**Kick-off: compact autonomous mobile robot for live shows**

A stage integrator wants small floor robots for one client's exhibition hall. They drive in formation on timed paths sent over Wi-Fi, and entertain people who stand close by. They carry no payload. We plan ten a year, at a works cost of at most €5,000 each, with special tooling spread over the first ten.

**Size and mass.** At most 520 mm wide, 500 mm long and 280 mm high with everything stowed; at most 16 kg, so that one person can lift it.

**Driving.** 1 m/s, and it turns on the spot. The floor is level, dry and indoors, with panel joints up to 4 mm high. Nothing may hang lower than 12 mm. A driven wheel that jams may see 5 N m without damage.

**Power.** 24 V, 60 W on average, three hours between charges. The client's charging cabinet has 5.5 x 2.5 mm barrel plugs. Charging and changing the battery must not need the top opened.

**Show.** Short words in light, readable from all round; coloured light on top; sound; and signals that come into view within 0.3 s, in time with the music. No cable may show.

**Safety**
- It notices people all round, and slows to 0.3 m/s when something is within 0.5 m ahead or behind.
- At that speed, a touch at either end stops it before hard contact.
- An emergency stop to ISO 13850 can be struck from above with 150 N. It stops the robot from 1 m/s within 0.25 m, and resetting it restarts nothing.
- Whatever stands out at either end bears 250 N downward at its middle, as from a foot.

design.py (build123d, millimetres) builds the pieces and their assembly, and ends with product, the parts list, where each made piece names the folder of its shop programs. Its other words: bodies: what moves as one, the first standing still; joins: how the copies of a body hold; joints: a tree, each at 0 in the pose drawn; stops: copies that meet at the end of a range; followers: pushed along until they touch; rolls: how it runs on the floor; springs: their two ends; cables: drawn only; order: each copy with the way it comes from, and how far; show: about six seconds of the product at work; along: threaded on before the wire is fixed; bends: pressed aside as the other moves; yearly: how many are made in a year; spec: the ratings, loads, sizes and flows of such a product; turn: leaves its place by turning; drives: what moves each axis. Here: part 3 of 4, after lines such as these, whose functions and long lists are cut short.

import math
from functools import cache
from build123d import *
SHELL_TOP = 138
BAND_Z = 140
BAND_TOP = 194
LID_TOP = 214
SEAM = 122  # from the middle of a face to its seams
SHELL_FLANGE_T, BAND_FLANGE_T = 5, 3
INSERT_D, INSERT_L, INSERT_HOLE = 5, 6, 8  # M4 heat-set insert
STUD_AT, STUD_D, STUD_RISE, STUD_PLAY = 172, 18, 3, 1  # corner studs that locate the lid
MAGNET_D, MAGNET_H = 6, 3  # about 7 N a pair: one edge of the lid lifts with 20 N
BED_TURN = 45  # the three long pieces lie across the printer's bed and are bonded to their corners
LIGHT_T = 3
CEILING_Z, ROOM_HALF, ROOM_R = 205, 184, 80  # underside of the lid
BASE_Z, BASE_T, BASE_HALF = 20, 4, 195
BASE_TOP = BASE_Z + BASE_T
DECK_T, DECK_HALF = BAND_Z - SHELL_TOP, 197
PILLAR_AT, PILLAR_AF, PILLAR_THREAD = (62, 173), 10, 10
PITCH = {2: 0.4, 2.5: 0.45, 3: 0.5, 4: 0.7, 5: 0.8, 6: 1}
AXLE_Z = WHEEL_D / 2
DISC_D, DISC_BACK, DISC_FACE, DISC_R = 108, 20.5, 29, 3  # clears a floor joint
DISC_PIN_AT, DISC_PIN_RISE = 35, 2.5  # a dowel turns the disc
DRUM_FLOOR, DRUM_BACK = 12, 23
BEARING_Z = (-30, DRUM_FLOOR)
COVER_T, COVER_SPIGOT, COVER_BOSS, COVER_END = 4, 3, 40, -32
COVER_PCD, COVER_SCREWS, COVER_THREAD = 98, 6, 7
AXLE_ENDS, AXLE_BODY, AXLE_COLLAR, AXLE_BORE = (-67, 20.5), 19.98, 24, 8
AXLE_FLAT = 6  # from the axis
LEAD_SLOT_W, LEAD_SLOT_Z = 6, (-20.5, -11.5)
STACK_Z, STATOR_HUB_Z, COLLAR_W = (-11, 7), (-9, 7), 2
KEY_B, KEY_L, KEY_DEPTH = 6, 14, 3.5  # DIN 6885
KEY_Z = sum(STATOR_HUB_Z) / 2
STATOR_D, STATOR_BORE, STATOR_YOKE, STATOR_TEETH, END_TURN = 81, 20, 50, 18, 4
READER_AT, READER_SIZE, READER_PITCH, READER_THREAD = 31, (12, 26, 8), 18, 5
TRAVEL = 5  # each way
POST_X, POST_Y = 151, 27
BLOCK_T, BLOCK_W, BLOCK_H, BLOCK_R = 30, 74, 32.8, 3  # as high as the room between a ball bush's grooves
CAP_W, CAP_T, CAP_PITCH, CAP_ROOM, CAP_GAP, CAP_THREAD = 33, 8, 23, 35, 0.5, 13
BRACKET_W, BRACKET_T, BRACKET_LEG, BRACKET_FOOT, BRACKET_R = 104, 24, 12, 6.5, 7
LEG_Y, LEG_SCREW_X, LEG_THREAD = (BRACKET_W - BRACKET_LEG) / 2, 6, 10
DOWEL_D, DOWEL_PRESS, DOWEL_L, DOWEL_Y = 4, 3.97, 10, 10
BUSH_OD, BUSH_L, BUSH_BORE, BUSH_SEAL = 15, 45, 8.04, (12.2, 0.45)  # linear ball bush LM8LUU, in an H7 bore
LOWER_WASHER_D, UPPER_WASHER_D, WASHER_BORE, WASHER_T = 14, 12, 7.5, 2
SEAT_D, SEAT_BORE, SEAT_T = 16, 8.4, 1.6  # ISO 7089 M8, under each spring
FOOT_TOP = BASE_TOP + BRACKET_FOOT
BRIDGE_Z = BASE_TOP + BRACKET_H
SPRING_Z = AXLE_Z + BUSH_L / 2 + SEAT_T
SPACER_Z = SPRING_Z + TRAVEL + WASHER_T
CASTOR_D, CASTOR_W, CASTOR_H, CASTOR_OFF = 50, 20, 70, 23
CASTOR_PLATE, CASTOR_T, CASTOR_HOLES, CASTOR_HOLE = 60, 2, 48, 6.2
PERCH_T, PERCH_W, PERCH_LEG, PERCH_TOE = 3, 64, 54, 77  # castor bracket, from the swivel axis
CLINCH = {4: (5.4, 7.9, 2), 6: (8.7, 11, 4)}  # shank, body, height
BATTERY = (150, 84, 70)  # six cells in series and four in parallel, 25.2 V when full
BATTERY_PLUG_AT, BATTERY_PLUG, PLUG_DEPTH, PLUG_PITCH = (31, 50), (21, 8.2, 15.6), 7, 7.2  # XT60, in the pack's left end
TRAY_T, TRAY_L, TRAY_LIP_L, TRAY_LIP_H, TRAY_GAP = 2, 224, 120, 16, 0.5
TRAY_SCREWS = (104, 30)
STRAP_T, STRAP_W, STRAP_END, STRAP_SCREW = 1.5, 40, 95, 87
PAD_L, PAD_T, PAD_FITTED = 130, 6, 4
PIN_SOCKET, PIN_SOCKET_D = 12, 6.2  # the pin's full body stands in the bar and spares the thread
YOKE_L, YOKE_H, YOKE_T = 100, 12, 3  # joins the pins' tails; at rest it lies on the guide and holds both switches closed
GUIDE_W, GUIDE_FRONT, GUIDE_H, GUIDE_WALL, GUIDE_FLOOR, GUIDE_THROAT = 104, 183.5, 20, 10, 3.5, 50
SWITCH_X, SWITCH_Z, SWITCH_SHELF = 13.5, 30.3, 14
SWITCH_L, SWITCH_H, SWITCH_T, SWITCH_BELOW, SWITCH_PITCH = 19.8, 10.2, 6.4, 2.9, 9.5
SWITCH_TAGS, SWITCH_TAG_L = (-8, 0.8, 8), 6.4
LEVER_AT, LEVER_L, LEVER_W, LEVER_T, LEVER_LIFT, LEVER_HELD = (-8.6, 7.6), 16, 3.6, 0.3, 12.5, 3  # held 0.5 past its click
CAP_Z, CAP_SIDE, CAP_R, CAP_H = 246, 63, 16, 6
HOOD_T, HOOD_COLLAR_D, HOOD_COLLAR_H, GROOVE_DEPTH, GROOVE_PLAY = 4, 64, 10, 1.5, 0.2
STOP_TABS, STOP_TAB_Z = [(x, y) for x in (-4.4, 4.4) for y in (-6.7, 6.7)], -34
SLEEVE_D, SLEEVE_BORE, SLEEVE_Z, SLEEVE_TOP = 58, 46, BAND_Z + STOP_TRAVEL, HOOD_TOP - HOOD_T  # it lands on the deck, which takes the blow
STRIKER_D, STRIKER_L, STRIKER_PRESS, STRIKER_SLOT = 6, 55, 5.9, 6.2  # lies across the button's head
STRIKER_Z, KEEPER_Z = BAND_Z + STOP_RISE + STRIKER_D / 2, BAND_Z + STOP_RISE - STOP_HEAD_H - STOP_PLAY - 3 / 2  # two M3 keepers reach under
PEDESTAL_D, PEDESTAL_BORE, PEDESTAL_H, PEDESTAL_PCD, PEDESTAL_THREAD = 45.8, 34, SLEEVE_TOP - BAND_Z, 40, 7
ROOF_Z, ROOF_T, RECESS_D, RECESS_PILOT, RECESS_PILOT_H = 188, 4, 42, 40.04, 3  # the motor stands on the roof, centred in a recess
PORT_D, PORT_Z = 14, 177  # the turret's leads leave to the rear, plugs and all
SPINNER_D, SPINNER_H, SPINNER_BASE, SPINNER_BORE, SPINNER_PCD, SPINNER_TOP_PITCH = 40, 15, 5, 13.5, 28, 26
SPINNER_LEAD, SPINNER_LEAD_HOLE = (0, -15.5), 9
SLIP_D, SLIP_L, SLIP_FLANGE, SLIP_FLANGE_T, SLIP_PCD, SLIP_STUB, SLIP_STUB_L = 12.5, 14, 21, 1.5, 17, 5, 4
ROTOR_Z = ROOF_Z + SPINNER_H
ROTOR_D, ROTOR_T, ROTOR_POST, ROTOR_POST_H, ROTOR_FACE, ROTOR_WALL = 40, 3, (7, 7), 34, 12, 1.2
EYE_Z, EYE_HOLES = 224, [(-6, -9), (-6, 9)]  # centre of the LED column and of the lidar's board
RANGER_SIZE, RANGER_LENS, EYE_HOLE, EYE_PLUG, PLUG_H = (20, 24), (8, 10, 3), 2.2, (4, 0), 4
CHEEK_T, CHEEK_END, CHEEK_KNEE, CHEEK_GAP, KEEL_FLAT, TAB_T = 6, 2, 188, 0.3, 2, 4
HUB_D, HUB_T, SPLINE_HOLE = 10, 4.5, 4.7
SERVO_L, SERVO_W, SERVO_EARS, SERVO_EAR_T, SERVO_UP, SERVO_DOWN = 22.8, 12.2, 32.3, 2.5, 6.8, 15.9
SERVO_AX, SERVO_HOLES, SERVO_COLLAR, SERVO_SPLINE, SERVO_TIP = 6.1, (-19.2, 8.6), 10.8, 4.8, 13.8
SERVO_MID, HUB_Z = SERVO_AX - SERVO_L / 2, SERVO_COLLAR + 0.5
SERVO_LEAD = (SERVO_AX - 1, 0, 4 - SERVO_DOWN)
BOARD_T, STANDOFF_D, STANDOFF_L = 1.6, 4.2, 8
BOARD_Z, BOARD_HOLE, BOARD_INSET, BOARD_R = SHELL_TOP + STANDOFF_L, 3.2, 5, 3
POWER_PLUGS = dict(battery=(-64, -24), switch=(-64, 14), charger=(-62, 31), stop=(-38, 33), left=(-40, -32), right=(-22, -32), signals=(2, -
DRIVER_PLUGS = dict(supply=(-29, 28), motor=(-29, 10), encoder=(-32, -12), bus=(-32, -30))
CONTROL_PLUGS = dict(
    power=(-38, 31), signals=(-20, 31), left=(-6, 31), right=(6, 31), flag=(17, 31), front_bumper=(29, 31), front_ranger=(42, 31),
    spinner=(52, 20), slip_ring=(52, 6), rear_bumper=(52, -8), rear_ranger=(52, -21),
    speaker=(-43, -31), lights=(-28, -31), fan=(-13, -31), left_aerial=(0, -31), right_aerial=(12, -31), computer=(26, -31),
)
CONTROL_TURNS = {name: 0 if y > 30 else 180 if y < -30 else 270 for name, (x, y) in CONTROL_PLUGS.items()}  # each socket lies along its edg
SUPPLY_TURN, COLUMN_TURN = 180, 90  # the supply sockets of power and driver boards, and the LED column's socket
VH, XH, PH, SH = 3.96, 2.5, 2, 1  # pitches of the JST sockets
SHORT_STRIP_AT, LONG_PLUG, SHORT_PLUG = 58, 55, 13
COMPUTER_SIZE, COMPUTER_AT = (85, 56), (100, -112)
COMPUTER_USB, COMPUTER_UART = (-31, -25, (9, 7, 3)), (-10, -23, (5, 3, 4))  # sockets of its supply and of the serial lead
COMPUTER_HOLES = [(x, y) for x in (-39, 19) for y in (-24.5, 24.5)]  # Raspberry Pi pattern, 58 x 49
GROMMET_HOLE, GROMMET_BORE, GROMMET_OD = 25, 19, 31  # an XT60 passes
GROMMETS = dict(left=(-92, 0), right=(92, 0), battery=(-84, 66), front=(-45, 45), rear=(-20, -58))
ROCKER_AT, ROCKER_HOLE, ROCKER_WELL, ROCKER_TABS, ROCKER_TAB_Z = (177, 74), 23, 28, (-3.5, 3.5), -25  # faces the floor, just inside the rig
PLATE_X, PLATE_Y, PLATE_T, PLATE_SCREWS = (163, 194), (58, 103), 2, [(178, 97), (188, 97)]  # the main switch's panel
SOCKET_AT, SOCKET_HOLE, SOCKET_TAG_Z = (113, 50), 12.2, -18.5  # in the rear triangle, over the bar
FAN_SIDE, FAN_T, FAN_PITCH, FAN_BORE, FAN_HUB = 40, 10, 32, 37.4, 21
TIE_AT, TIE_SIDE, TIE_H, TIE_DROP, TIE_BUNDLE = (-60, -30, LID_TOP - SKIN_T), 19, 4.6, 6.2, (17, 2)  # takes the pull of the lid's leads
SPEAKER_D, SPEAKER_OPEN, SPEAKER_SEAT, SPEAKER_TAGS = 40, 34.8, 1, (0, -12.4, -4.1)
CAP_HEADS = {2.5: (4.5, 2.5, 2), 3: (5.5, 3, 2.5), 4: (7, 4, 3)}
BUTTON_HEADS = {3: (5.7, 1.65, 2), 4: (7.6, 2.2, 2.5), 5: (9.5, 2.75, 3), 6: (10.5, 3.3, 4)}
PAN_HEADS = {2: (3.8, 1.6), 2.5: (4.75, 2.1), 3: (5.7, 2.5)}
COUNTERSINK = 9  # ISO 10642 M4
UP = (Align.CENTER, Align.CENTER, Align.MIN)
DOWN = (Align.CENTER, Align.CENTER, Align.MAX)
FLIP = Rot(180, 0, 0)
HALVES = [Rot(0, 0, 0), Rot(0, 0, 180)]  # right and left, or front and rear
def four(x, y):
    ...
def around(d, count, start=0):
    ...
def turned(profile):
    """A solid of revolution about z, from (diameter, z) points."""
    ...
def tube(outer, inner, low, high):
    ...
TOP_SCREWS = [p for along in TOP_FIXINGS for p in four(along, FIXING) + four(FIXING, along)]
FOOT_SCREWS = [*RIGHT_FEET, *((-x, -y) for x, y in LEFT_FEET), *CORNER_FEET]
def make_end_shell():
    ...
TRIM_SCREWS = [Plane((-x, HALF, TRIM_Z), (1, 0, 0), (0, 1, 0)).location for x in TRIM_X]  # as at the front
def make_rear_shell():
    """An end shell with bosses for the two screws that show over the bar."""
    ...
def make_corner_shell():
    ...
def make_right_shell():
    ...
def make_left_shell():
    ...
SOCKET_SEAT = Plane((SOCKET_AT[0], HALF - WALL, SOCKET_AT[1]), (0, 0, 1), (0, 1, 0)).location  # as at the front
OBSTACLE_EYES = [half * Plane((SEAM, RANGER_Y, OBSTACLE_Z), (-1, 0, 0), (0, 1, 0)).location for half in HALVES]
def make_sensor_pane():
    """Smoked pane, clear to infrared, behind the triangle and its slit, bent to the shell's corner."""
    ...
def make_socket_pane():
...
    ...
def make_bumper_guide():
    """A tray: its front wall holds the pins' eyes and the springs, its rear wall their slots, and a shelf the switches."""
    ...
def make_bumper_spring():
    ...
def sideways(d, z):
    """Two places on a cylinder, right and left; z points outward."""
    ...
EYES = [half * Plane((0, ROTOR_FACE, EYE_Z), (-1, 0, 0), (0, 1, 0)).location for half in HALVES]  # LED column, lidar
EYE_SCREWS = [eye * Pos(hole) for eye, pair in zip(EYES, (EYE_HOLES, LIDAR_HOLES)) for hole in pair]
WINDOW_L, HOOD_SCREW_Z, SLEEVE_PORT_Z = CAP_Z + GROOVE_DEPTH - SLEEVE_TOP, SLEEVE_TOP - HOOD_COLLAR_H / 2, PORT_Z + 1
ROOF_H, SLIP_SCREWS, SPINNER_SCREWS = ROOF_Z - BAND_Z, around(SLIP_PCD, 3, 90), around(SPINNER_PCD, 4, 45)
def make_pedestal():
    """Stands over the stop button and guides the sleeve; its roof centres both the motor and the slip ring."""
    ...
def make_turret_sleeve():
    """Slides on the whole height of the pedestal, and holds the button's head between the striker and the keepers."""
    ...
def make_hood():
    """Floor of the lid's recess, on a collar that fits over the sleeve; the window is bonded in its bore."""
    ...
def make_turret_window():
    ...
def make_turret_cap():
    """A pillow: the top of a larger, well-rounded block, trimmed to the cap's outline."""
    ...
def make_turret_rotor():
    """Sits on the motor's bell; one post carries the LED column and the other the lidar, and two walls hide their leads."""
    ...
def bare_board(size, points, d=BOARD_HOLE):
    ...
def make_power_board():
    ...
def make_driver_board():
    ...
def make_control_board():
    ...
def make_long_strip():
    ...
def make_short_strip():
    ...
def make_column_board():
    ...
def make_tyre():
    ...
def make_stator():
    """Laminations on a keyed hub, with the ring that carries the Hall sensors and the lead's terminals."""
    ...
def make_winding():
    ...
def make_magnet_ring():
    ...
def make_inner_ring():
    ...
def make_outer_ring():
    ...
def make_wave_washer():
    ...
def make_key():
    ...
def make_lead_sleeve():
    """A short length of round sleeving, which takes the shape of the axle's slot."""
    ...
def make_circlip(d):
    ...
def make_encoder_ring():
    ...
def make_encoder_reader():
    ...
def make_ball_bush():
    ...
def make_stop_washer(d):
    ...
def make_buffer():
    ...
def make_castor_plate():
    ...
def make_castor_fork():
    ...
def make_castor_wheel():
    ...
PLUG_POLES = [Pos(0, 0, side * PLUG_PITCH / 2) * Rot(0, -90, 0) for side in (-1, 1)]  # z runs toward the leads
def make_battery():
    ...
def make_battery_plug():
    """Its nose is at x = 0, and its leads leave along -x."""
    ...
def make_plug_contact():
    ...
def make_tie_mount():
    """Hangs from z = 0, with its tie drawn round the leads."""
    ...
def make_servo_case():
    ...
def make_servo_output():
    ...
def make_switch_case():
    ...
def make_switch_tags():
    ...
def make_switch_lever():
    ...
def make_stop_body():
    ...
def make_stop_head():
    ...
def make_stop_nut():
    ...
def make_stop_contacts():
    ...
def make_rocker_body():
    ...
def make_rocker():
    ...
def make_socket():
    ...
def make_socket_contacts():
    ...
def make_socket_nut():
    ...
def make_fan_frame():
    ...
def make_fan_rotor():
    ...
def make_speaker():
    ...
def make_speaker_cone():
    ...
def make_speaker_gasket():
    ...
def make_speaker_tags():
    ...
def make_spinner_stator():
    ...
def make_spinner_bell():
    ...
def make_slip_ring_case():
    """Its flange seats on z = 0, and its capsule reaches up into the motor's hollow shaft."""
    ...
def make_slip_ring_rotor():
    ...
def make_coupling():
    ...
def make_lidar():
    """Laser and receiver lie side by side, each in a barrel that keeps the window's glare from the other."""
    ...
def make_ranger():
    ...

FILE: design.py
def make_computer():
    board = bare_board(COMPUTER_SIZE, COMPUTER_HOLES, 2.7)
    with BuildPart() as computer:
        add(board)
        for x, y, size in (
            (-10, 24.5, (51, 5, 8.5)), (-12, 3, (20, 20, 10)),  # pin header, processor under its heat sink
            (34, 17.5, (21, 16, 13.5)), (36, -1, (17, 13, 16)), (36, -19, (17, 13, 16)),  # Ethernet, USB
            COMPUTER_USB, COMPUTER_UART, (-16.5, -25, (7, 7, 3)), (-3, -25, (7, 7, 3)), (-30, 14, (11, 13, 2)),  # video, radio
        ):
            with Locations((x, y, BOARD_T)):
                Box(*size, align=UP)
    return computer.part


def make_grommet():
    return turned([(GROMMET_BORE, 2), (GROMMET_OD - 1, 2), (GROMMET_OD, 1), (GROMMET_OD, 0), (GROMMET_HOLE, 0), (GROMMET_HOLE, -DECK_T),
                   (GROMMET_OD, -DECK_T), (GROMMET_OD, -DECK_T - 1), (GROMMET_OD - 1, -DECK_T - 2), (GROMMET_BORE, -DECK_T - 2)])


# ================================================================ standard parts
def with_socket(profile, top, key, depth):
    body = turned(profile)
    with BuildPart() as screw:
        add(body)
        with BuildSketch(Plane.XY.offset(top)):
            RegularPolygon(key / 2, 6, major_radius=False)
        extrude(amount=-depth, mode=Mode.SUBTRACT)
    return screw.part


def shank(d, length):
    return [(0, -length), (0.77 * d, -length), (d, 0.12 * d - length)]


def make_cap_screw(d, length):
    head, high, key = CAP_HEADS[d]
    return with_socket([*shank(d, length), (d, 0), (head, 0), (head, 0.9 * high), (0.9 * head, high), (0, high)], high, key, 0.55 * high)


def make_button_screw(d, length):
    head, high, key = BUTTON_HEADS[d]
    return with_socket([*shank(d, length), (d, 0), (head, 0), (head, 0.15 * high), (0.82 * head, 0.62 * high), (0.45 * head, high), (0, high)], high, key, 0.6 * high)


def make_countersunk_screw(d, length):
    return with_socket([*shank(d, length), (d, (d - COUNTERSINK) / 2), (COUNTERSINK, 0), (0, 0)], 0, 2.5, 1.8)


def make_pan_screw(d, length, pointed=False):
    head, high = PAN_HEADS[d]
    tip = [(0, -length), (0.2 * d, -length), (d, 0.8 * d - length)] if pointed else shank(d, length)
    body = turned([*tip, (d, 0), (head, 0), (head, 0.5 * high), (0.65 * head, high), (0, high)])
    with BuildPart() as screw:
        add(body)
        with Locations([Location((0, 0, high), turn) for turn in (0, 90)]):
            Box(0.55 * head, 0.12 * head, 0.55 * high, align=DOWN, mode=Mode.SUBTRACT)
    return screw.part


def make_insert():
    return tube(INSERT_D, 4, -INSERT_L, 0)


def make_clinch_nut(d):
    neck, body, high = CLINCH[d]
    return turned([(d, -0.9), (neck, -0.9), (neck, 0), (body, 0), (body, high), (d, high)])


def make_standoff(d):
    return tube(STANDOFF_D, d, 0, STANDOFF_L)


def make_dowel(d, length):
    return turned([(0, 0), (0.8 * d, 0), (d, 0.1 * d), (d, length - 0.1 * d), (0.8 * d, length), (0, length)])


def make_magnet():
    return turned([(0, 0), (MAGNET_D, 0), (MAGNET_D, MAGNET_H), (0, MAGNET_H)])


def make_spring_seat():
    return tube(SEAT_D, SEAT_BORE, 0, SEAT_T)


# ================================================================ places
def at_level(points, z, turn=Rot(0, 0, 0)):
    return [Pos(x, y, z) * turn for x, y in points]


def on_each(places, *spots_on_it):
    return [place * spot for place in places for spot in spots_on_it]


SIDES, ENDS = ("right", "left"), ("front", "rear")
ON_BED = Rot(0, 0, -BED_TURN)
SWIVELS = [Pos(*corner.position) * Pos(0, 0, CASTOR_H) * Rot(0, 0, 90) for corner in CORNERS]  # trailing
CASTOR_BOLTS = four(CASTOR_HOLES / 2, CASTOR_HOLES / 2)
READERS = on_each(SLIDES, Plane((BLOCK_T / 2, READER_AT, AXLE_Z), (0, 1, 0), (1, 0, 0)).location)
SERVOS = [aerial_servo(1), aerial_servo(-1), FLAG_SERVO]
SERVO_HUBS = on_each(SERVOS, Pos(0, 0, HUB_Z))
STOP, ROCKER, SOCKET = Pos(0, 0, BAND_Z), Pos(*ROCKER_AT, BASE_TOP) * FLIP, HALVES[1] * SOCKET_SEAT
SPINNER, SLIP_RING_AT = Pos(0, 0, ROOF_Z), Pos(0, 0, ROOF_Z - ROOF_T)
LEVERS = on_each(SWITCHES, Location(LEVER_AT, LEVER_HELD - LEVER_LIFT) * Pos(-LEVER_AT[0], -LEVER_AT[1]))
SPEAKER_FACE = SPEAKER * Pos(0, 0, -SPEAKER_SEAT) * FLIP
POWER, CONTROL, *DRIVERS = [place * Pos(0, 0, BOARD_Z) for place, size in BOARDS]
COMPUTER = Pos(*COMPUTER_AT, BOARD_Z)
LONG_STRIPS_AT, SHORT_STRIPS_AT = (on_each(places, Pos(0, 0, CEILING_Z - BOARD_T)) for places in (LONG_LIGHTS, SHORT_STRIPS))
CELL_PLUG = Pos(0, 0, BASE_Z) * Pos(PLUG_DEPTH - BATTERY[0] / 2, *BATTERY_PLUG_AT)
STRAP_BOLTS = [(-STRAP_SCREW, 0), (STRAP_SCREW, 0)]

if __name__ == "__main__":
    castor_bracket, castor_plate, castor_fork, castor_wheel = make_castor_bracket(), make_castor_plate(), make_castor_fork(), make_castor_wheel()
    drive_bracket, bridge, guide_post, axle_block, clamp_cap = make_drive_bracket(), make_bridge(), make_guide_post(), make_axle_block(), make_clamp_cap()
    wheel_spring, ball_bush, spring_seat, post_spacer, pillar = make_wheel_spring(), make_ball_bush(), make_spring_seat(), make_post_spacer(), make_pillar()
    lower_washer, upper_washer, dowel = make_stop_washer(LOWER_WASHER_D), make_stop_washer(UPPER_WASHER_D), make_dowel(DOWEL_D, DOWEL_L)
    circlip, small_circlip, wave_washer = make_circlip(20), make_circlip(15), make_wave_washer()
    axle, key, stator, winding, lead_sleeve = make_axle(), make_key(), make_stator(), make_winding(), make_lead_sleeve()
    drum, hub_cover, magnet_ring, tyre, wheel_disc = make_drum(), make_hub_cover(), make_magnet_ring(), make_tyre(), make_wheel_disc()
    inner_ring, outer_ring, encoder_ring, encoder_reader = make_inner_ring(), make_outer_ring(), make_encoder_ring(), make_encoder_reader()
    bumper_bar, bumper_pin, bumper_guide, bumper_spring = make_bumper_bar(), make_bumper_pin(), make_bumper_guide(), make_bumper_spring()
    bumper_yoke, buffer, switch_case, switch_tags, switch_lever = make_bumper_yoke(), make_buffer(), make_switch_case(), make_switch_tags(), make_switch_lever()
    corner_shell, corner_band, ranger, ranger_hanger = make_corner_shell(), make_corner_band(), make_ranger(), make_ranger_hanger()
    long_window, short_window, long_strip, short_strip = make_long_window(), make_short_window(), make_long_strip(), make_short_strip()
    servo_case, servo_output, driver_board, grommet = make_servo_case(), make_servo_output(), make_driver_board(), make_grommet()
    insert, magnet, clinch_m4, clinch_m6 = make_insert(), make_magnet(), make_clinch_nut(4), make_clinch_nut(6)
    standoff_m3, standoff_m25, countersunk_m4 = make_standoff(3), make_standoff(2.5), make_countersunk_screw(4, 16)
    button = {size: make_button_screw(*size) for size in ((3, 8), (3, 10), (4, 8), (4, 10), (4, 12), (5, 12), (6, 10))}
    cap_head = {size: make_cap_screw(*size) for size in ((2.5, 6), (2.5, 8), (3, 8), (3, 16), (4, 20))}
    tapping = {size: make_pan_screw(*size, pointed=True) for size in ((2, 6), (2, 8), (2, 12), (2.5, 6.5), (3, 10), (3, 12), (3, 16))}
    pan_m2, plug_contact = make_pan_screw(2, 5), make_plug_contact()

    assembly = Compound(children=[
        Pos(0, 0, BASE_Z) * make_base_plate(),  # Base plate-1
        Pos(0, 0, SHELL_TOP) * make_deck(),  # Deck-1
        *[place * pillar for place in at_level(four(*PILLAR_AT), BASE_TOP)],  # Pillar
        *[place * button[4, 12] for place in at_level(four(*PILLAR_AT), BASE_Z, FLIP)],  # Pillar screw
        *[place * button[4, 8] for place in at_level(DECK_SCREWS, BAND_Z)],  # Deck screw

        *[place * castor_bracket for place in on_each(CORNERS, Pos(0, 0, CASTOR_H))],  # Castor bracket
        *[place * clinch_m6 for place in on_each(CORNERS, *at_level(CASTOR_BOLTS, CASTOR_H + PERCH_T))],  # Castor nut
        *[place * button[6, 10] for place in on_each(CORNERS, *at_level(CASTOR_BOLTS, CASTOR_H - CASTOR_T, FLIP))],  # Castor screw
        *[place * button[4, 8] for place in at_level(PERCH_SCREWS, BASE_TOP + PERCH_T)],  # Foot screw
        *[place * castor_plate for place in on_each(CORNERS, Pos(0, 0, CASTOR_H))],  # Castor plate
        *[place * castor_fork for place in SWIVELS],  # Castor fork
        *[place * castor_wheel for place in SWIVELS],  # Castor wheel

        *[place * drive_bracket for place in on_each(SLIDES, Pos(0, 0, BASE_TOP))],  # Drive bracket
        *[place * dowel for place in at_level(BRACKET_DOWELS, BASE_Z)],  # Dowel
        *[place * button[5, 12] for place in at_level(BRACKET_SCREWS, BASE_Z, FLIP)],  # Bracket screw
        *[place * guide_post for place in on_each(POSTS, Pos(0, 0, FOOT_TOP))],  # Guide post
        *[place * lower_washer for place in on_each(POSTS, Pos(0, 0, FOOT_TOP))],  # Lower stop washer
        *[place * upper_washer for place in on_each(POSTS, Pos(0, 0, SPRING_Z + TRAVEL))],  # Upper stop washer
        *[place * post_spacer for place in on_each(POSTS, Pos(0, 0, SPACER_Z))],  # Post spacer
        *[place * spring_seat for place in on_each(POSTS, Pos(0, 0, SPRING_Z - SEAT_T))],  # Spring seat
        *[place * wheel_spring for place in on_each(POSTS, Pos(0, 0, SPRING_Z))],  # Wheel spring
        *[place * bridge for place in on_each(SLIDES, Pos(0, 0, BRIDGE_Z))],  # Bridge
        *[place * countersunk_m4 for place in on_each(SLIDES, *at_level([(0, -LEG_Y), (0, LEG_Y)], SHELL_TOP))],  # Bridge screw
        *[place * axle_block for place in on_each(SLIDES, Pos(0, 0, AXLE_Z))],  # Axle block
        *[place * ball_bush for place in on_each(POSTS, Pos(0, 0, AXLE_Z - BUSH_L / 2))],  # Ball bush
        *[place * small_circlip for place in on_each(POSTS, *(Pos(0, 0, AXLE_Z) * turn * Location((0, 0, BLOCK_H / 2), 90) for turn in (Rot(0, 0, 0), FLIP)))],  # Bush circlip
        *[place * clamp_cap for place in on_each(SLIDES, Pos(0, 0, AXLE_Z + AXLE_FLAT))],  # Clamp cap
        *[place * cap_head[4, 20] for place in on_each(SLIDES, *at_level([(0, -CAP_PITCH / 2), (0, CAP_PITCH / 2)], AXLE_Z + AXLE_FLAT + CAP_T))],  # Clamp screw
        *[place * encoder_reader for place in READERS],  # Encoder reader
        *[place * cap_head[3, 8] for place in on_each(READERS, *at_level([(0, -READER_PITCH / 2), (0, READER_PITCH / 2)], READER_SIZE[2] / 2))],  # Reader screw

        *[place * axle for place in HUBS],  # Axle
        *[place * key for place in on_each(HUBS, Plane((0, STATOR_BORE / 2 - KEY_DEPTH, KEY_Z), (0, 0, 1), (0, 1, 0)).location)],  # Key
        *[place * lead_sleeve for place in on_each(HUBS, Plane((0, AXLE_BORE / 2, sum(LEAD_SLOT_Z) / 2), (0, 0, 1), (0, 1, 0)).location)],  # Lead sleeve
        *[place * stator for place in HUBS],  # Motor stator
        *[place * winding for place in HUBS],  # Motor winding
        *[place * circlip for place in on_each(HUBS, Pos(0, 0, AXLE_GROOVES[20]))],  # Circlip
        *[place * small_circlip for place in on_each(HUBS, Pos(0, 0, BEARING_Z[0]) * FLIP)],  # Bearing circlip
        *[place * wave_washer for place in on_each(HUBS, Pos(0, 0, OUTER_SHOULDER))],  # Wave washer
        *[place * inner_ring for place in on_each(HUBS, *(Pos(0, 0, z) for z in BEARING_Z))],  # Bearing inner ring
        *[place * outer_ring for place in on_each(HUBS, *(Pos(0, 0, z) for z in BEARING_Z))],  # Bearing outer ring
        *[place * drum for place in HUBS],  # Drum
        *[place * magnet_ring for place in HUBS],  # Motor rotor
        *[place * tyre for place in HUBS],  # Tyre
        *[place * hub_cover for place in HUBS],  # Hub cover
        *[place * button[3, 10] for place in on_each(HUBS, *at_level(around(COVER_PCD, COVER_SCREWS), -RIM - COVER_T, FLIP))],  # Cover screw
        *[place * encoder_ring for place in on_each(HUBS, Pos(0, 0, -RIM - COVER_T))],  # Encoder ring
        *[place * dowel for place in on_each(HUBS, Pos(DISC_PIN_AT, 0, DRUM_BACK + DISC_PIN_RISE - DOWEL_L))],  # Disc pin
        *[place * wheel_disc for place in HUBS],  # Wheel disc
        *[place * button[4, 8] for place in on_each(HUBS, Pos(0, 0, DISC_FACE))],  # Disc screw

        Pos(0, 0, BASE_Z) * make_battery_tray(),  # Battery tray-1
        Pos(0, 0, BASE_Z) * make_battery(),  # Battery-1
        CELL_PLUG * make_battery_plug(),  # Battery plug-1
        *[CELL_PLUG * pole * plug_contact for pole in PLUG_POLES],  # Plug contact
        Pos(0, 0, BASE_Z + BATTERY[2] + PAD_FITTED - PAD_T) * make_battery_pad(),  # Battery pad-1
        Pos(0, 0, BASE_Z) * make_battery_strap(),  # Battery strap-1
        *[place * clinch_m4 for place in at_level(STRAP_BOLTS, BASE_Z + STRAP_T)],  # Strap nut
        *[place * button[4, 8] for place in at_level(STRAP_BOLTS, BASE_Z - TRAY_T, FLIP)],  # Strap screw
        *[place * button[4, 8] for place in at_level(four(*TRAY_SCREWS), BASE_Z - TRAY_T, FLIP)],  # Tray screw

        *[place * bumper_guide for place in HALVES],  # Bumper guide
        *[place * button[4, 8] for place in at_level(BUMPER_SCREWS, BASE_TOP + GUIDE_FLOOR)],  # Guide screw
        *[place * bumper_bar for place in HALVES],  # Bumper bar
        *[place * insert for place in on_each(PINS, Pos(0, 0, -PIN_SOCKET))],  # Bar insert
        *[place * bumper_pin for place in PINS],  # Bumper pin
        *[place * bumper_spring for place in COILS],  # Bumper spring
        *[place * buffer for place in BUFFERS],  # Bumper buffer
        *[place * bumper_yoke for place in YOKES],  # Bumper yoke
        *[place * button[3, 8] for place in on_each(PINS, Pos(0, 0, PIN_L + YOKE_T))],  # Yoke screw
        *[place * switch_case for place in SWITCHES],  # Bumper switch
        *[place * switch_tags for place in SWITCHES],  # Switch tags
        *[place * switch_lever for place in LEVERS],  # Switch lever
        *[place * tapping[2, 12] for place in on_each(HALVES, *at_level(SWITCH_HOLES, SWITCH_Z + SWITCH_T))],  # Switch screw

        ON_BED * make_end_shell(),  # End shell-1
        HALVES[1] * ON_BED * make_rear_shell(),  # Rear shell-1
        *[HALVES[1] * place * tapping[2.5, 6.5] for place in TRIM_SCREWS],  # Trim screw
        *[place * corner_shell for place in HALVES],  # Corner shell
        HALVES[0] * make_right_shell(),  # Right shell-1
        HALVES[1] * make_left_shell(),  # Left shell-1
        HALVES[0] * make_sensor_pane(),  # Sensor pane-1
        HALVES[1] * make_socket_pane(),  # Socket pane-1
        *[place * ranger_hanger for place in HALVES],  # Ranger hanger
        *[place * tapping[3, 10] for place in at_level(HANGER_FIXINGS, BAND_Z)],  # Hanger screw
        *[place * ranger for place in OBSTACLE_EYES],  # Obstacle ranger
        *[place * tapping[2, 6] for place in on_each(OBSTACLE_EYES, *at_level(EYE_HOLES, BOARD_T))],  # Ranger screw
        *[place * insert for place in at_level(TOP_SCREWS, SHELL_TOP)],  # Top insert
        *[place * insert for place in at_level(FOOT_SCREWS, BASE_TOP, FLIP)],  # Bottom insert
        *[place * button[4, 10] for place in at_level(FOOT_SCREWS, BASE_Z, FLIP)],  # Shell screw

        ON_BED * make_front_band(),  # Front band-1
        *[Rot(0, 0, turn) * corner_band for turn in (0, 180, 270)],  # Corner band
        HALVES[0] * make_right_band(),  # Right band-1
        HALVES[1] * make_left_band(),  # Left band-1
        Pos(0, 0, 0) * make_vent_panel(),  # Vent panel-1
        *[place * button[4, 10] for place in at_level(TOP_SCREWS, BAND_Z + BAND_FLANGE_T)],  # Band screw
        *[place * magnet for place in at_level(STUDS, BAND_TOP + STUD_RISE - MAGNET_H)],  # Band magnet
        FAN * make_fan_frame(),  # Fan frame-1
        FAN * make_fan_rotor(),  # Fan rotor-1
        *[place * tapping[3, 16] for place in on_each([FAN], *at_level(four(FAN_PITCH / 2, FAN_PITCH / 2), FAN_T))],  # Fan screw
        SPEAKER_FACE * make_speaker(),  # Loudspeaker-1
        SPEAKER_FACE * make_speaker_cone(),  # Speaker cone-1
        SPEAKER_FACE * make_speaker_gasket(),  # Speaker gasket-1
        SPEAKER_FACE * make_speaker_tags(),  # Speaker tags-1

        *[place * standoff_m3 for place in at_level(BOARD_SCREWS, SHELL_TOP)],  # Board standoff
        *[place * standoff_m25 for place in at_level(COMPUTER_SCREWS, SHELL_TOP)],  # Computer standoff
        POWER * make_power_board(),  # Power board-1
        CONTROL * make_control_board(),  # Control board-1
        *[place * driver_board for place in DRIVERS],  # Driver board
        COMPUTER * make_computer(),  # Computer-1
        *[place * button[3, 8] for place in at_level(BOARD_SCREWS, BOARD_Z + BOARD_T)],  # Board screw
        *[place * cap_head[2.5, 6] for place in at_level(COMPUTER_SCREWS, BOARD_Z + BOARD_T)],  # Computer screw
        *[place * grommet for place in at_level(GROMMETS.values(), BAND_Z)],  # Grommet
        Pos(0, 0, BASE_TOP) * make_switch_plate(),  # Switch plate-1
        *[place * button[4, 8] for place in at_level(PLATE_SCREWS, BASE_TOP + PLATE_T)],  # Plate screw
        ROCKER * make_rocker_body(),  # Main switch-1
        ROCKER * make_rocker(),  # Rocker-1
        SOCKET * make_socket(),  # Charging socket-1
        SOCKET * make_socket_contacts(),  # Socket contacts-1
        SOCKET * make_socket_nut(),  # Socket nut-1
        STOP * make_stop_body(),  # Stop button-1
        STOP * make_stop_head(),  # Stop head-1
        STOP * make_stop_nut(),  # Stop nut-1
        STOP * make_stop_contacts(),  # Stop contacts-1

        Pos(0, 0, BAND_Z) * make_pedestal(),  # Pedestal-1
        *[place * button[3, 8] for place in at_level(around(PEDESTAL_PCD, 4, 45), SHELL_TOP, FLIP)],  # Pedestal screw
        SLIP_RING_AT * make_slip_ring_case(),  # Slip ring-1
        SLIP_RING_AT * make_slip_ring_rotor(),  # Slip ring rotor-1
        *[place * pan_m2 for place in at_level(SLIP_SCREWS, ROOF_Z - ROOF_T - SLIP_FLANGE_T, FLIP)],  # Slip ring screw
        Pos(0, 0, ROTOR_Z + ROTOR_T) * make_coupling(),  # Slip ring coupling-1
        SPINNER * make_spinner_stator(),  # Turret motor-1
        SPINNER * make_spinner_bell(),  # Turret motor bell-1
        *[place * cap_head[2.5, 8] for place in at_level(SPINNER_SCREWS, ROOF_Z - ROOF_T, FLIP)],  # Turret motor screw
        Pos(0, 0, ROTOR_Z) * make_turret_rotor(),  # Turret rotor-1
        *[place * cap_head[2.5, 6] for place in at_level(around(SPINNER_TOP_PITCH, 2), ROTOR_Z + ROTOR_T)],  # Rotor screw
        EYES[0] * make_column_board(),  # Column board-1
        EYES[1] * make_lidar(),  # Turret ranger-1
        *[place * tapping[2, 6] for place in on_each(EYE_SCREWS, Pos(0, 0, BOARD_T))],  # Eye screw
        Pos(0, 0, 0) * make_turret_sleeve(),  # Turret sleeve-1
        sideways(-STRIKER_L, STRIKER_Z)[0] * make_dowel(STRIKER_D, STRIKER_L),  # Striker-1
        Pos(0, 0, 0) * make_hood(),  # Hood-1
        Pos(0, 0, SLEEVE_TOP) * make_turret_window(),  # Turret window-1
        Pos(0, 0, CAP_Z) * make_turret_cap(),  # Turret cap-1
        *[place * cap_head[3, 16] for place in sideways(SLEEVE_D, KEEPER_Z)],  # Keeper screw
        *[place * button[3, 8] for place in sideways(HOOD_COLLAR_D, HOOD_SCREW_Z)],  # Hood screw

        Pos(0, 0, 0) * make_lid(),  # Lid-1
        *[place * magnet for place in at_level(STUDS, BAND_TOP + STUD_RISE)],  # Lid magnet
        *[place * long_window for place in on_each(LONG_LIGHTS, Pos(0, 0, LID_TOP - LIGHT_T))],  # Long window
        *[place * short_window for place in on_each(SHORT_LIGHTS, Pos(0, 0, LID_TOP - LIGHT_T))],  # Short window
        *[place * long_strip for place in LONG_STRIPS_AT],  # Long LED board
        *[place * short_strip for place in SHORT_STRIPS_AT],  # Short LED board
        *[place * tapping[2.5, 6.5] for place in on_each(STRIP_SCREWS, Pos(0, 0, CEILING_Z - BOARD_T) * FLIP)],  # LED board screw
        Pos(*TIE_AT) * make_tie_mount(),  # Tie mount-1
        Pos(0, 0, 0) * make_right_cheek(),  # Right cheek-1
        Pos(0, 0, 0) * make_left_cheek(),  # Left cheek-1
        *[place * tapping[3, 10] for place in on_each(WELL_SCREWS, Pos(0, 0, CEILING_Z - TAB_T) * FLIP)],  # Cheek screw
        SERVO_HUBS[0] * make_right_aerial(),  # Right aerial-1
        SERVO_HUBS[1] * make_left_aerial(),  # Left aerial-1
        SERVO_HUBS[2] * make_flag(),  # Flag-1
        Pos(0, 0, 0) * make_flag_mount(),  # Flag mount-1
        *[place * tapping[3, 12] for place in at_level(FLAG_SCREWS, BASE_Z, FLIP)],  # Mount screw
        *[place * servo_case for place in SERVOS],  # Servo
        *[place * servo_output for place in SERVOS],  # Servo shaft
        *[place * tapping[2, 8] for place in on_each(SERVOS[:2], *(Pos(x, 0, 0) * FLIP for x in SERVO_HOLES)) + on_each(SERVOS[2:], *(Pos(x, 0, SERVO_EAR_T) for x in SERVO_HOLES))],  # Servo screw
        *[place * pan_m2 for place in on_each(SERVO_HUBS, Pos(0, 0, HUB_T))],  # Spline screw
    ])


# ================================================================ harness
BEND = 3.4  # radius of every bend, in cable diameters
LANES = 0.6 * GROMMET_BORE  # circle on which the leads pass a grommet
UNDER, LOW, MIDDLE, HIGH, LOFT, LOOP = 117, 165, 173, 181, 188, 195  # heights of the runs under and over the deck
RED, BLACK, GREY = "#c0281e plastic", "black rubber", "grey plastic"
GROUND_FIRST, SUPPLY_FIRST = (BLACK, RED, GREY), (RED, GREY, BLACK)  # from pin 1: servos and driver boards, and LED boards; grey is the signal


def xyz(place, *point):
    return (place * Pos(*point)).position


def plain(vector):
    return [round(v, 3) for v in vector]


def cable(d, finish, *corners, bodies=()):
    """Straight runs with round bends. `bodies` names what carries the first corners; the frame carries the rest."""
    corners = [Vector(corner) for corner in corners]
    runs = [b - a for a, b in zip(corners, corners[1:])]
    ways = [run.normalized() for run in runs]
    carriers = [*bodies, *["frame"] * len(corners)]
    through = [[carriers[0], plain(corners[0]), plain(ways[0])]]
    for k in range(1, len(corners) - 1):
        back = BEND * d * math.tan(math.radians(ways[k - 1].get_angle(ways[k])) / 2)
        through += [[carriers[k], plain(corners[k] - ways[k - 1] * back), plain(ways[k - 1])], [carriers[k], plain(corners[k] + ways[k] * back), plain(ways[k])]]
    return {"d": d, "finish": finish, "through": through + [[carriers[len(corners) - 1], plain(corners[-1]), plain(ways[-1])]]}


def ribbon(colours, d, across, corners, bodies=(), first=(), last=()):
    """Wires side by side; at a socket they fan out to its pins, `first` or `last`."""
    runs = [[Vector(corner) + Vector(across) * d * (k - (len(colours) - 1) / 2) for corner in corners] for k in range(len(colours))]
    return [cable(d, colours[k], first[k] if first else run[0], *run[1:-1], last[k] if last else run[-1], bodies=bodies) for k, run in enumerate(runs)]


def level(point, z):
    return Vector(point.X, point.Y, z)


def plug(board, at, shift=0, turn=0, z=BOARD_T):
    return xyz(board * Location(at, turn), shift, 0, z)


def pins(board, at, count, pitch, turn=0, z=BOARD_T):
    """A socket's pins, from pin 1."""
    return [plug(board, at, pitch * (k - (count - 1) / 2), turn, z) for k in range(count)]


def control_pins(name, count, pitch):
    return pins(CONTROL, CONTROL_PLUGS[name], count, pitch, CONTROL_TURNS[name])


def strip_pins(strip, x):
    return pins(strip, (x, 0), 3, PH, z=0)


def over(start, end, z, *by):
    """Up or down from one point, along a level, and on to the other."""
    return [start, level(start, z), *(Vector(x, y, z) for x, y in by), level(end, z), end]


def jumper(colours, d, first, last, z, *by):
    """From socket to socket, pin 1 to pin 1; the wires lie one under the other, so that they can cross."""
    return [cable(d, colour, *over(first[k], last[k], z - k * d, *by)) for k, colour in enumerate(colours)]


def rise(grommet, lane, low, end, high):
    """From a run under the deck, through one of the eight lanes of a grommet, to a plug above."""
    spot = Vector(GROMMETS[grommet]) + Vector(around(LANES, 8)[lane])
    return over(level(spot, low), end, high)


def lid_loop(start, low, lane, end):
    """From the lid, through its tie, and round a loop that lets the lid be lifted off and stood beside the robot."""
    tie = Vector(TIE_AT) + (lane, 0, -TIE_DROP)
    loop = [Vector(x + lane, y, LOOP) for x, y in ((-90, 55), (-125, 0))]
    return [start, level(start, low), level(tie, low) - (0, 65, 0), tie - (0, 25, 0), tie + (0, 25, 0), *loop, level(end, LOOP), end]


def harness():
    power = {name: lambda shift=0, at=at: plug(POWER, at, shift) for name, at in POWER_PLUGS.items()}
    control = {name: lambda shift=0, at=at, turn=CONTROL_TURNS[name]: plug(CONTROL, at, shift, turn) for name, at in CONTROL_PLUGS.items()}
    cables = jumper((RED, BLACK, GREY, GREY), 2, pins(POWER, POWER_PLUGS["controller"], 4, VH, SUPPLY_TURN), control_pins("power", 4, VH), LOFT, (-45, 45))
    cables.append(cable(3, GREY, *over(power["signals"](), control["signals"](), LOFT + 4, (-45, 35))))
    for name, board in zip(SIDES, DRIVERS):
        outlet, inlet = pins(POWER, POWER_PLUGS[name], 3, VH, SUPPLY_TURN), pins(board, DRIVER_PLUGS["supply"], 3, VH, SUPPLY_TURN)
        cables += jumper(GROUND_FIRST, 2.5, outlet, inlet, HIGH, *([(60, 60)] if name == "right" else []))
    usb = xyz(COMPUTER, COMPUTER_USB[0], COMPUTER_USB[1] - COMPUTER_USB[2][1] / 2, BOARD_T + COMPUTER_USB[2][2] / 2)
    cables.append(cable(3, BLACK, *over(power["computer"](), usb - (0, 25, 0), LOFT), usb))
    for k, (side, colour) in enumerate(((-1, RED), (1, BLACK))):
        cell = xyz(CELL_PLUG, -BATTERY_PLUG[0], 0, side * PLUG_PITCH / 2)
        bight = cell - (26 + side * PLUG_PITCH / 2, 0, 0)  # slack to lower the pack before it is unplugged
        tab, tag = xyz(ROCKER, 0, ROCKER_TABS[k], ROCKER_TAB_Z), xyz(SOCKET, 0, -4 * k, SOCKET_TAG_Z)
        cables += [
            cable(3, colour, cell, *over(bight, level(bight, UNDER) + (0, 29, 0), BASE_TOP + 14), *rise("battery", 6 + k, UNDER, power["battery"](side * PLUG_PITCH / 2), HIGH)),
            cable(3, RED, tab, level(tab, UNDER - 16 + 2 * side), *rise("battery", 1 - k, UNDER - 16 + 2 * side, power["switch"](2.5 * side), LOFT)),
            cable(2, colour, tag, tag + (0, 9, 0), level(tag, UNDER - 8) + (0, 9, 0), (-106 + 3 * k, 20, UNDER - 8), *rise("battery", 3 + k, UNDER - 8, power["charger"](2 * side), LOFT + 4)),
        ]
        voice, fan = xyz(SPEAKER_FACE, 2 * side, *SPEAKER_TAGS[1:]), xyz(FAN, 0.65 * side, -FAN_SIDE / 2, 0.65)
        voice_pin, fan_pin = control_pins("speaker", 2, PH)[k], control_pins("fan", 2, XH)[k]
        cables += [
            cable(1.2, colour, voice, voice + (0, 12, 0), level(voice_pin, voice.Z), voice_pin),
            cable(1.2, colour, fan, fan - (12, 0, 0), fan + (-30, 10, -8), level(fan_pin, fan.Z - 8), fan_pin),
        ]
    for k, (x, y) in enumerate(STOP_TABS):
        side = math.copysign(1, y)
        tab = xyz(STOP, x, y + side / 4, STOP_TAB_Z + 3)  # on the tab's outer face: the leads leave sideways, clear of the battery strap when the deck dips
        aside = tab + (0, side * (9 + x / 4), 0)
        cables.append(cable(1.4, RED, tab, aside, (-20, aside.Y, tab.Z), *rise("front", 6 + k % 2, tab.Z, power["stop"](2.5 * k - 3.75), HIGH + k)))
    for name, half, hub, board, reader in zip(SIDES, HALVES, HUBS, DRIVERS, READERS):
        carrier, slot, x = f"{name} carrier", STACK_Z[0] - BOARD_T - 2, GROMMETS["right"][0]
        head, bow = xyz(reader, 0, READER_SIZE[1] / 2, READER_SIZE[2] / 2), SPACER_Z + 2 * TRAVEL
        cables += [
            cable(4, BLACK, xyz(hub, 0, 16, slot), xyz(hub, 0, -1.5, slot), xyz(hub, 0, -1.5, AXLE_ENDS[0] - 2), *over(xyz(half, x - LANES / 2, 0, AXLE_Z - 1.5), plug(board, DRIVER_PLUGS["motor"]), MIDDLE), bodies=[carrier] * 3),
            cable(2.5, GREY, head, level(head, bow), xyz(half, POST_X + BRACKET_T / 2 + 4, -4.5, bow), *over(xyz(half, x, -4.5, bow), plug(board, DRIVER_PLUGS["encoder"]), LOW), bodies=[carrier] * 2),
            cable(2.5, GREY, *over(control[name](), plug(board, DRIVER_PLUGS["bus"]), MIDDLE)),
        ]
    for n, (name, half, eye) in enumerate(zip(ENDS, HALVES, OBSTACLE_EYES)):
        for k, tag in enumerate(on_each(SWITCHES[2 * n:2 * n + 2], *(Pos(x, -SWITCH_BELOW - SWITCH_TAG_L, SWITCH_T / 2) for x in SWITCH_TAGS[:2]))):
            turn, pole = xyz(tag, 0, -6, 0), (0, -XH, 0, XH)[k]  # the commons share a pole
            cables.append(cable(1.2, GREY, tag.position, turn, level(turn, UNDER + 2 * k), *rise(name, 1 + k % 3, UNDER + 2 * k, control[f"{name}_bumper"](pole), LOW + 2 * k)))
        turn = xyz(eye, *EYE_PLUG, -PLUG_H - 12)
        cables.append(cable(2.5, GREY, xyz(eye, *EYE_PLUG, -PLUG_H), turn, level(turn, UNDER - 4), *rise(name, 4, UNDER - 4, control[f"{name}_ranger"](), MIDDLE + 2)))
    for name, start, z in (("spinner", xyz(SPINNER, *SPINNER_LEAD, 0), PORT_Z + 1), ("slip_ring", xyz(SLIP_RING_AT, 0, 0, -SLIP_FLANGE_T), PORT_Z - 3.2)):
        cables.append(cable(2.5, BLACK, *over(start, control[name](), z, (0, -50))))
    column = pins(EYES[0], EYE_PLUG, 3, SH, COLUMN_TURN, z=0)
    for eye, back, colours, side, last in zip(EYES, (0, -PLUG_H), (SUPPLY_FIRST, (RED, GREY, GREY, BLACK)), (1, -1), (column, ())):
        end, start = xyz(eye, *EYE_PLUG, back), xyz(SLIP_RING_AT, 0, 0.6 * side, SLIP_L + SLIP_STUB_L)
        aside = Vector(end.X, start.Y, ROTOR_Z + 12)
        cables += ribbon(colours, 0.8, (1, 0, 0), [start, level(start, ROTOR_Z + 6), aside, level(aside, EYE_Z), end], ["turret rotor"] * 5, last=last)
    for name, servo, lane in zip(SIDES, SERVOS, (6, 2.2)):
        start = xyz(servo, *SERVO_LEAD)
        cables += ribbon(GROUND_FIRST, 1.2, (-1, 0, 0), [start, *lid_loop(start - (0, 12, 0), LOW, lane, control[f"{name}_aerial"]())], last=control_pins(f"{name}_aerial", 3, PH))
    start = xyz(FLAG_SERVO, *SERVO_LEAD)
    cables += ribbon(GROUND_FIRST, 1.2, (1, 0, 0), [start, level(start, UNDER), (-110, -70, UNDER), *rise("left", 6, UNDER, control["flag"](), LOW)], last=control_pins("flag", 3, PH))
    cables.append(cable(2, GREY, *over(control["computer"](), xyz(COMPUTER, *COMPUTER_UART[:2], BOARD_T + COMPUTER_UART[2][2]), LOW + 1)))
    chain = [(SHORT_STRIPS_AT[0], SHORT_PLUG), *((place, LONG_PLUG) for place in LONG_STRIPS_AT), (SHORT_STRIPS_AT[1], SHORT_PLUG)]
    inlet, outlet, lights = strip_pins(chain[0][0], -SHORT_PLUG), strip_pins(chain[-1][0], SHORT_PLUG), control_pins("lights", 5, XH)
    cables += ribbon(SUPPLY_FIRST, 1.5, (-1, 0, 0), lid_loop(inlet[1], HIGH, -2.1, lights[1]), first=inlet, last=lights[:3])
    cables += ribbon((RED, BLACK), 1.5, (-1, 0, 0), lid_loop(outlet[1], LOW + 4, -6, (lights[3] + lights[4]) / 2), first=outlet[::2], last=lights[3:])  # the chain is fed from both ends
    for (first, out), (second, into) in zip(chain, chain[1:]):
        cables += jumper(SUPPLY_FIRST, 1.5, strip_pins(first, out), strip_pins(second, -into), LOFT)
    return cables


# ================================================================ the product's words
def copies(name, *numbers):
    return [f"{name}-{n}" for n in numbers]


def share(name, k, each=1):
    """The copies of a piece that belong to the k-th of several like assemblies, counted from 0."""
    return copies(name, *range(k * each + 1, (k + 1) * each + 1))


def shares(k, *names, each=1):
    return [copy for name in names for copy in share(name, k, each)]


def way(place, *direction):
    return plain(xyz(place, *direction) - place.position)


def put(what, direction=None, travel=60, **more):
    return {"put": [what] if isinstance(what, str) else what, **({"from": list(direction), "travel": travel} if direction else {}), **more}


def group(name, *steps):
    return {"group": name, "steps": list(steps)}


def made(folder, material, finish, **more):
    return {"folder": folder, "material": material, "finish": finish, **more}


def unit(name, material, finish, grams, **more):
    return {"bought": name, "material": material, "finish": finish, "grams": grams, **more}

def thread(male, d, start, end, pitch=None):
    return {"male": male, "d": d, "pitch": pitch or PITCH[d], "from": list(start), "to": list(end)}


def joint(name, kind, on, moves, at, axis, limits=None, **more):
    return {"name": name, "type": kind, "on": on, "moves": moves, "at": plain(at), "axis": plain(axis), **({"range": list(limits)} if limits else {}), **more}


def shell_of(x, y):
    """The lower shell piece that holds the insert at this place."""
    if abs(y) < SEAM:
        return "Right shell-1" if x > 0 else "Left shell-1"
    k = 0 if y > 0 else 1
    return f"Corner shell-{k + 1}" if x * y > 0 and abs(x) > SEAM else END_SHELLS[k]


ABOVE, BELOW = (0, 0, 1), (0, 0, -1)
END_SHELLS, PANES = ["End shell-1", "Rear shell-1"], ["Sensor pane-1", "Socket pane-1"]
SHELL_INSERTS = [(f"{name}-{n}", shell_of(*point), side) for name, points, side in (("Top insert", TOP_SCREWS, ABOVE), ("Bottom insert", FOOT_SCREWS, BELOW)) for n, point in enumerate(points, 1)]
STUD_BANDS = ["Corner band-1", "Front band-1", "Corner band-2", "Corner band-3"]
SERVO_ARMS = [("right aerial", "Right aerial-1"), ("left aerial", "Left aerial-1"), ("flag", "Flag-1")]


def inserts_of(*shells):
    return [put([name for name, shell, side in SHELL_INSERTS if shell in shells and side == direction], direction, 20) for direction in (ABOVE, BELOW)]


def castor_steps(k):
    return [
        group(f"castor {k + 1}", put(share("Castor bracket", k)), put(share("Castor nut", k, 4), ABOVE, 10),
              put(shares(k, "Castor plate", "Castor fork", "Castor wheel"), BELOW), put(share("Castor screw", k, 4), BELOW, 12)),
        put(f"@castor {k + 1}", ABOVE, 80), put(share("Foot screw", k, 4), ABOVE),
    ]


def drive_steps(k):
    out, inward, side = way(HUBS[k], 0, 0, 1), way(HUBS[k], 0, 0, -1), SIDES[k]
    bearing = lambda n: copies("Bearing inner ring", 2 * k + n) + copies("Bearing outer ring", 2 * k + n)
    return [
        group(f"{side} rotor", put(share("Drum", k)), put(share("Disc pin", k), out, 20), put(bearing(2), inward), put(share("Motor rotor", k), inward), put(share("Tyre", k), out)),
        group(f"{side} cover", put(share("Hub cover", k)), put(bearing(1), out, 30)),
        group(f"{side} hub", put(share("Axle", k)), put(shares(k, "Key", "Lead sleeve"), ABOVE, 20), put(shares(k, "Motor stator", "Motor winding"), out),
              put(share("Circlip", k), in_place="opened"), put(share("Wave washer", k), out, 20),
              put(f"@{side} rotor", out),  # let down on a jack screw in its nose, over a 0.4 shim round the stator, which is then drawn out
              put(f"@{side} cover", inward), put(share("Cover screw", k, COVER_SCREWS), inward), put(share("Bearing circlip", k), in_place="opened"),
              put(share("Encoder ring", k), inward), put(share("Wheel disc", k), out, 20), put(share("Disc screw", k), out, 20)),
        group(f"{side} carrier", put(share("Axle block", k)), put(share("Ball bush", k, 2), ABOVE), put(share("Bush circlip", k, 4), in_place="opened"),
              put(share("Encoder reader", k), out, 20), put(share("Reader screw", k, 2), out, 20), put(f"@{side} hub", out),
              put(share("Clamp cap", k), ABOVE), put(share("Clamp screw", k, 2), ABOVE, 80)),
        group(f"{side} drive", put(share("Drive bracket", k)), put(share("Guide post", k, 2), ABOVE, 20), put(share("Lower stop washer", k, 2), ABOVE, 120), put(f"@{side} carrier", ABOVE, 140),
              *(put(share(name, k, 2), ABOVE) for name in ("Spring seat", "Upper stop washer", "Post spacer", "Wheel spring")),
              put(share("Bridge", k), ABOVE, 20), put(share("Bridge screw", k, 2), ABOVE, 20)),
        put(f"@{side} drive", ABOVE, 90), put(share("Bracket screw", k, 4), BELOW, 40),
    ]


def bumper_steps(k):
    out, inward, end = way(HALVES[k], 0, 1, 0), way(HALVES[k], 0, -1, 0), ENDS[k]
    return [
        group(f"{end} guide", put(share("Bumper guide", k)), put(share("Bumper buffer", k), out, 20),
              *(put(shares(n, "Bumper switch", "Switch tags", "Switch lever"), ABOVE, 30) for n in (2 * k, 2 * k + 1)), put(share("Switch screw", k, 4), ABOVE, 30)),
        group(f"{end} bumper", put(share("Bumper bar", k)), put(share("Bar insert", k, 2), inward, 30), put(share("Bumper pin", k, 2), inward, 30)),
        group(f"{end} bumper unit", put(f"@{end} guide"), put(share("Bumper spring", k, 2), out, 40), put(f"@{end} bumper", out, 120),
              put(share("Bumper yoke", k), inward, 20), put(share("Yoke screw", k, 2), inward, 20)),
        put(f"@{end} bumper unit", ABOVE, 120), put(share("Guide screw", k, 4), ABOVE, 120),
    ]


def servo_steps(k, seat, into, entry=None):
    """The servo goes into its seat, and its arm onto the spline."""
    shaft, back = way(SERVOS[k], 0, 0, 1), way(SERVOS[k], 0, 0, into)
    return group(f"{SERVO_ARMS[k][0]} drive", put(seat), put(shares(k, "Servo", "Servo shaft"), entry or back, 40), put(share("Servo screw", k, 2), back, 30),
                 put(SERVO_ARMS[k][1], shaft, 30), put(share("Spline screw", k), shaft, 30))


def ranger_steps(k):
    out = way(HALVES[k], 0, 1, 0)
    return group(f"{ENDS[k]} ranger", put(share("Ranger hanger", k)), put(share("Obstacle ranger", k), out, 20), put(share("Ranger screw", k, 2), out, 20))


def end_steps(k, *fittings):
    shells = [END_SHELLS[k], *share("Corner shell", k)]
    return [
        group(f"{ENDS[k]} shell", put(shells[0]), put(shells[1], way(HALVES[k], 1, 0, 0), 30), *inserts_of(*shells),
              put(PANES[k], path=[way(HALVES[k], 0, -22, 0), way(HALVES[k], -20, -10, 0), way(HALVES[k], 0, -60, 0)]), *fittings),
        put(f"@{ENDS[k]} shell", way(HALVES[k], 0, 1, 0), 120),
    ]


ORDER = [
    put("Base plate-1"), put(share("Dowel", 0, 4), ABOVE, 20),
    *(step for steps, count in ((castor_steps, 4), (drive_steps, 2), (bumper_steps, 2)) for k in range(count) for step in steps(k)),
    servo_steps(2, "Flag mount-1", 1, entry=(-1, 0, 0)), put("@flag drive", ABOVE, 120), put(share("Mount screw", 0, 2), BELOW, 40),
    group("main switch", put("Switch plate-1"), put(["Main switch-1", "Rocker-1"], BELOW, 40)), put("@main switch", ABOVE, 120), put(share("Plate screw", 0, 2), ABOVE, 120),
    put(share("Pillar", 0, 4), ABOVE, 170), put(share("Pillar screw", 0, 4), BELOW, 40),
    group("turret", put("Pedestal-1"), put(["Slip ring-1", "Slip ring rotor-1"], BELOW, 70), put(share("Slip ring screw", 0, 3), BELOW), put("Slip ring coupling-1", ABOVE, 20),
          put(["Turret motor-1", "Turret motor bell-1"], ABOVE, 30), put(share("Turret motor screw", 0, 4), BELOW), put("Turret rotor-1", ABOVE, 20), put(share("Rotor screw", 0, 2), ABOVE),
          put("Column board-1", (0, 1, 0), 20), put("Turret ranger-1", (0, -1, 0), 20),  # each is plugged in before it closes the space between the rotor's walls
          put(share("Eye screw", 0, 2), (0, 1, 0), 20), put(share("Eye screw", 1, 2), (0, -1, 0), 20)),
    group("hood", put("Hood-1"), put("Turret window-1", ABOVE, 20), put("Turret cap-1", ABOVE, 20)),
    ranger_steps(0), ranger_steps(1),
    group("deck", put("Deck-1"), put(share("Board standoff", 0, len(BOARD_SCREWS)) + share("Computer standoff", 0, 4), BELOW, 20),
          put(share("Grommet", 0, len(GROMMETS)), ABOVE, 10), put("@front ranger", BELOW, 20), put("@rear ranger", BELOW, 20), put(share("Hanger screw", 0, 4), ABOVE, 20),
          put(["Stop button-1", "Stop head-1"], ABOVE, 30), put("Stop nut-1", BELOW, 30), put("Stop contacts-1", BELOW, 30),
          put("@turret", ABOVE, 40), put(share("Pedestal screw", 0, 4), BELOW, 50), put("Turret sleeve-1", ABOVE, 110), put("Striker-1", (1, 0, 0), 70),
          put("Keeper screw-1", (1, 0, 0), 40), put("Keeper screw-2", (-1, 0, 0), 40), put("@hood", ABOVE, 60), put("Hood screw-1", (1, 0, 0), 40), put("Hood screw-2", (-1, 0, 0), 40)),
    put("@deck", ABOVE, 100), put(share("Deck screw", 0, len(DECK_SCREWS)), ABOVE, 120),
    put(["Power board-1", "Control board-1", "Driver board-1", "Driver board-2", "Computer-1"], ABOVE, 120),
    put(share("Board screw", 0, len(BOARD_SCREWS)) + share("Computer screw", 0, 4), ABOVE, 120),
    *end_steps(0),
    *end_steps(1, put(["Charging socket-1", "Socket contacts-1", *share("Trim screw", 0, 2)], (0, -1, 0), 30), put("Socket nut-1", (0, 1, 0), 30)),
    group("right panel", put("Right shell-1"), *inserts_of("Right shell-1")), put("@right panel", (1, 0, 0)),
    group("left panel", put("Left shell-1"), *inserts_of("Left shell-1")), put("@left panel", (-1, 0, 0)),
    put(share("Shell screw", 0, len(FOOT_SCREWS)), BELOW, 40),
    group("vents", put("Vent panel-1"), put(["Fan frame-1", "Fan rotor-1"], (0, 1, 0), 30), put(share("Fan screw", 0, 4), (0, 1, 0), 30),
          put(shares(0, "Loudspeaker", "Speaker cone", "Speaker gasket", "Speaker tags"), (0, 1, 0), 30)),
    group("front band", put("Front band-1"), put("Corner band-1", (1, 0, 0), 30)),
    put("@front band", ABOVE, 120), put("@vents", ABOVE, 120), put(["Right band-1", "Left band-1", "Corner band-2", "Corner band-3"], ABOVE, 120),
    put(share("Band screw", 0, len(TOP_SCREWS)) + share("Band magnet", 0, 4), ABOVE, 120),
    servo_steps(0, "Right cheek-1", -1), servo_steps(1, "Left cheek-1", -1),
    group("lid", put("Lid-1"), put(share("Long window", 0, 3) + share("Short window", 0, 2), ABOVE, 20),
          put(share("Lid magnet", 0, 4) + share("Long LED board", 0, 3) + share("Short LED board", 0, 2) + ["Tie mount-1"], BELOW, 30), put(share("LED board screw", 0, len(STRIP_SCREWS)), BELOW, 30),
          put("@right aerial drive", BELOW, 40), put("@left aerial drive", BELOW, 50), put(share("Cheek screw", 0, len(WELL_SCREWS)), BELOW, 50)),
    put("@lid", ABOVE, 100),
    group("strap", put("Battery strap-1"), put(share("Strap nut", 0, 2), ABOVE, 80), put("Battery pad-1", BELOW, 80)),
    group("battery", put("Battery tray-1"), put("Battery-1", ABOVE, 30), put("@strap", ABOVE, 90), put(share("Strap screw", 0, 2), BELOW, 20),
          put(["Battery plug-1", *share("Plug contact", 0, 2)], (-1, 0, 0), 20)),
    put("@battery", BELOW, 100), put(share("Tray screw", 0, 4), BELOW, 40),
]

CHARCOAL, SILVER, BRONZE = "#3b3c3f paint", "#a9adb5 paint", "#85837e paint"
STOP_RED, STOP_YELLOW = "#c0281e paint", "#f2c200 paint"  # ISO 13850
ALLOY, SHEET, SPRING_WIRE = "aluminium 6061-T6", "aluminium 5052-H32", "spring steel"
CASTOR = "swivel castor, top plate 60 x 60, 50 x 20 rubber, 40 kg"
HUB_MOTOR = "frameless outer-rotor brushless motor 92 x 18, 24 V, 2 N m, 5 N m peak, 200 rpm, M270-35A laminations, N35SH magnets, with Hall sensors"
ENCODER = "magnetic ring encoder 49 x 40, 4096 counts, 5 V"
SERVO = "hobby servo micro 13 g, metal gears, 0.18 N m"
MICROSWITCH = "subminiature microswitch with lever, 20 x 10, 5 A, solder"
STOP_BUTTON = "emergency stop button 16 mm, 30 mm head, trigger action, latching, pull to release, 2 NC"
MAIN_SWITCH = "round rocker switch, hole 23, on-off, 16 A 250 V"
DC_SOCKET = "DC barrel socket, panel 5.5 x 2.5, M12, 24 V 5 A"
TURRET_MOTOR = "hollow-shaft brushless motor 40 x 15, bore 13.5, with built-in driver and 360-line encoder, 24 V, 0.03 N m, 900 rpm"
SLIP_RING = "high-speed capsule slip ring 12.5 with flange, fibre brushes, 6 ways, 2 A, 2000 rpm, 100 million turns"
XT60 = "XT60 plug, 60 A"
LOUDSPEAKER = "small loudspeaker 40 x 5.5, 8 ohm, 1 W"
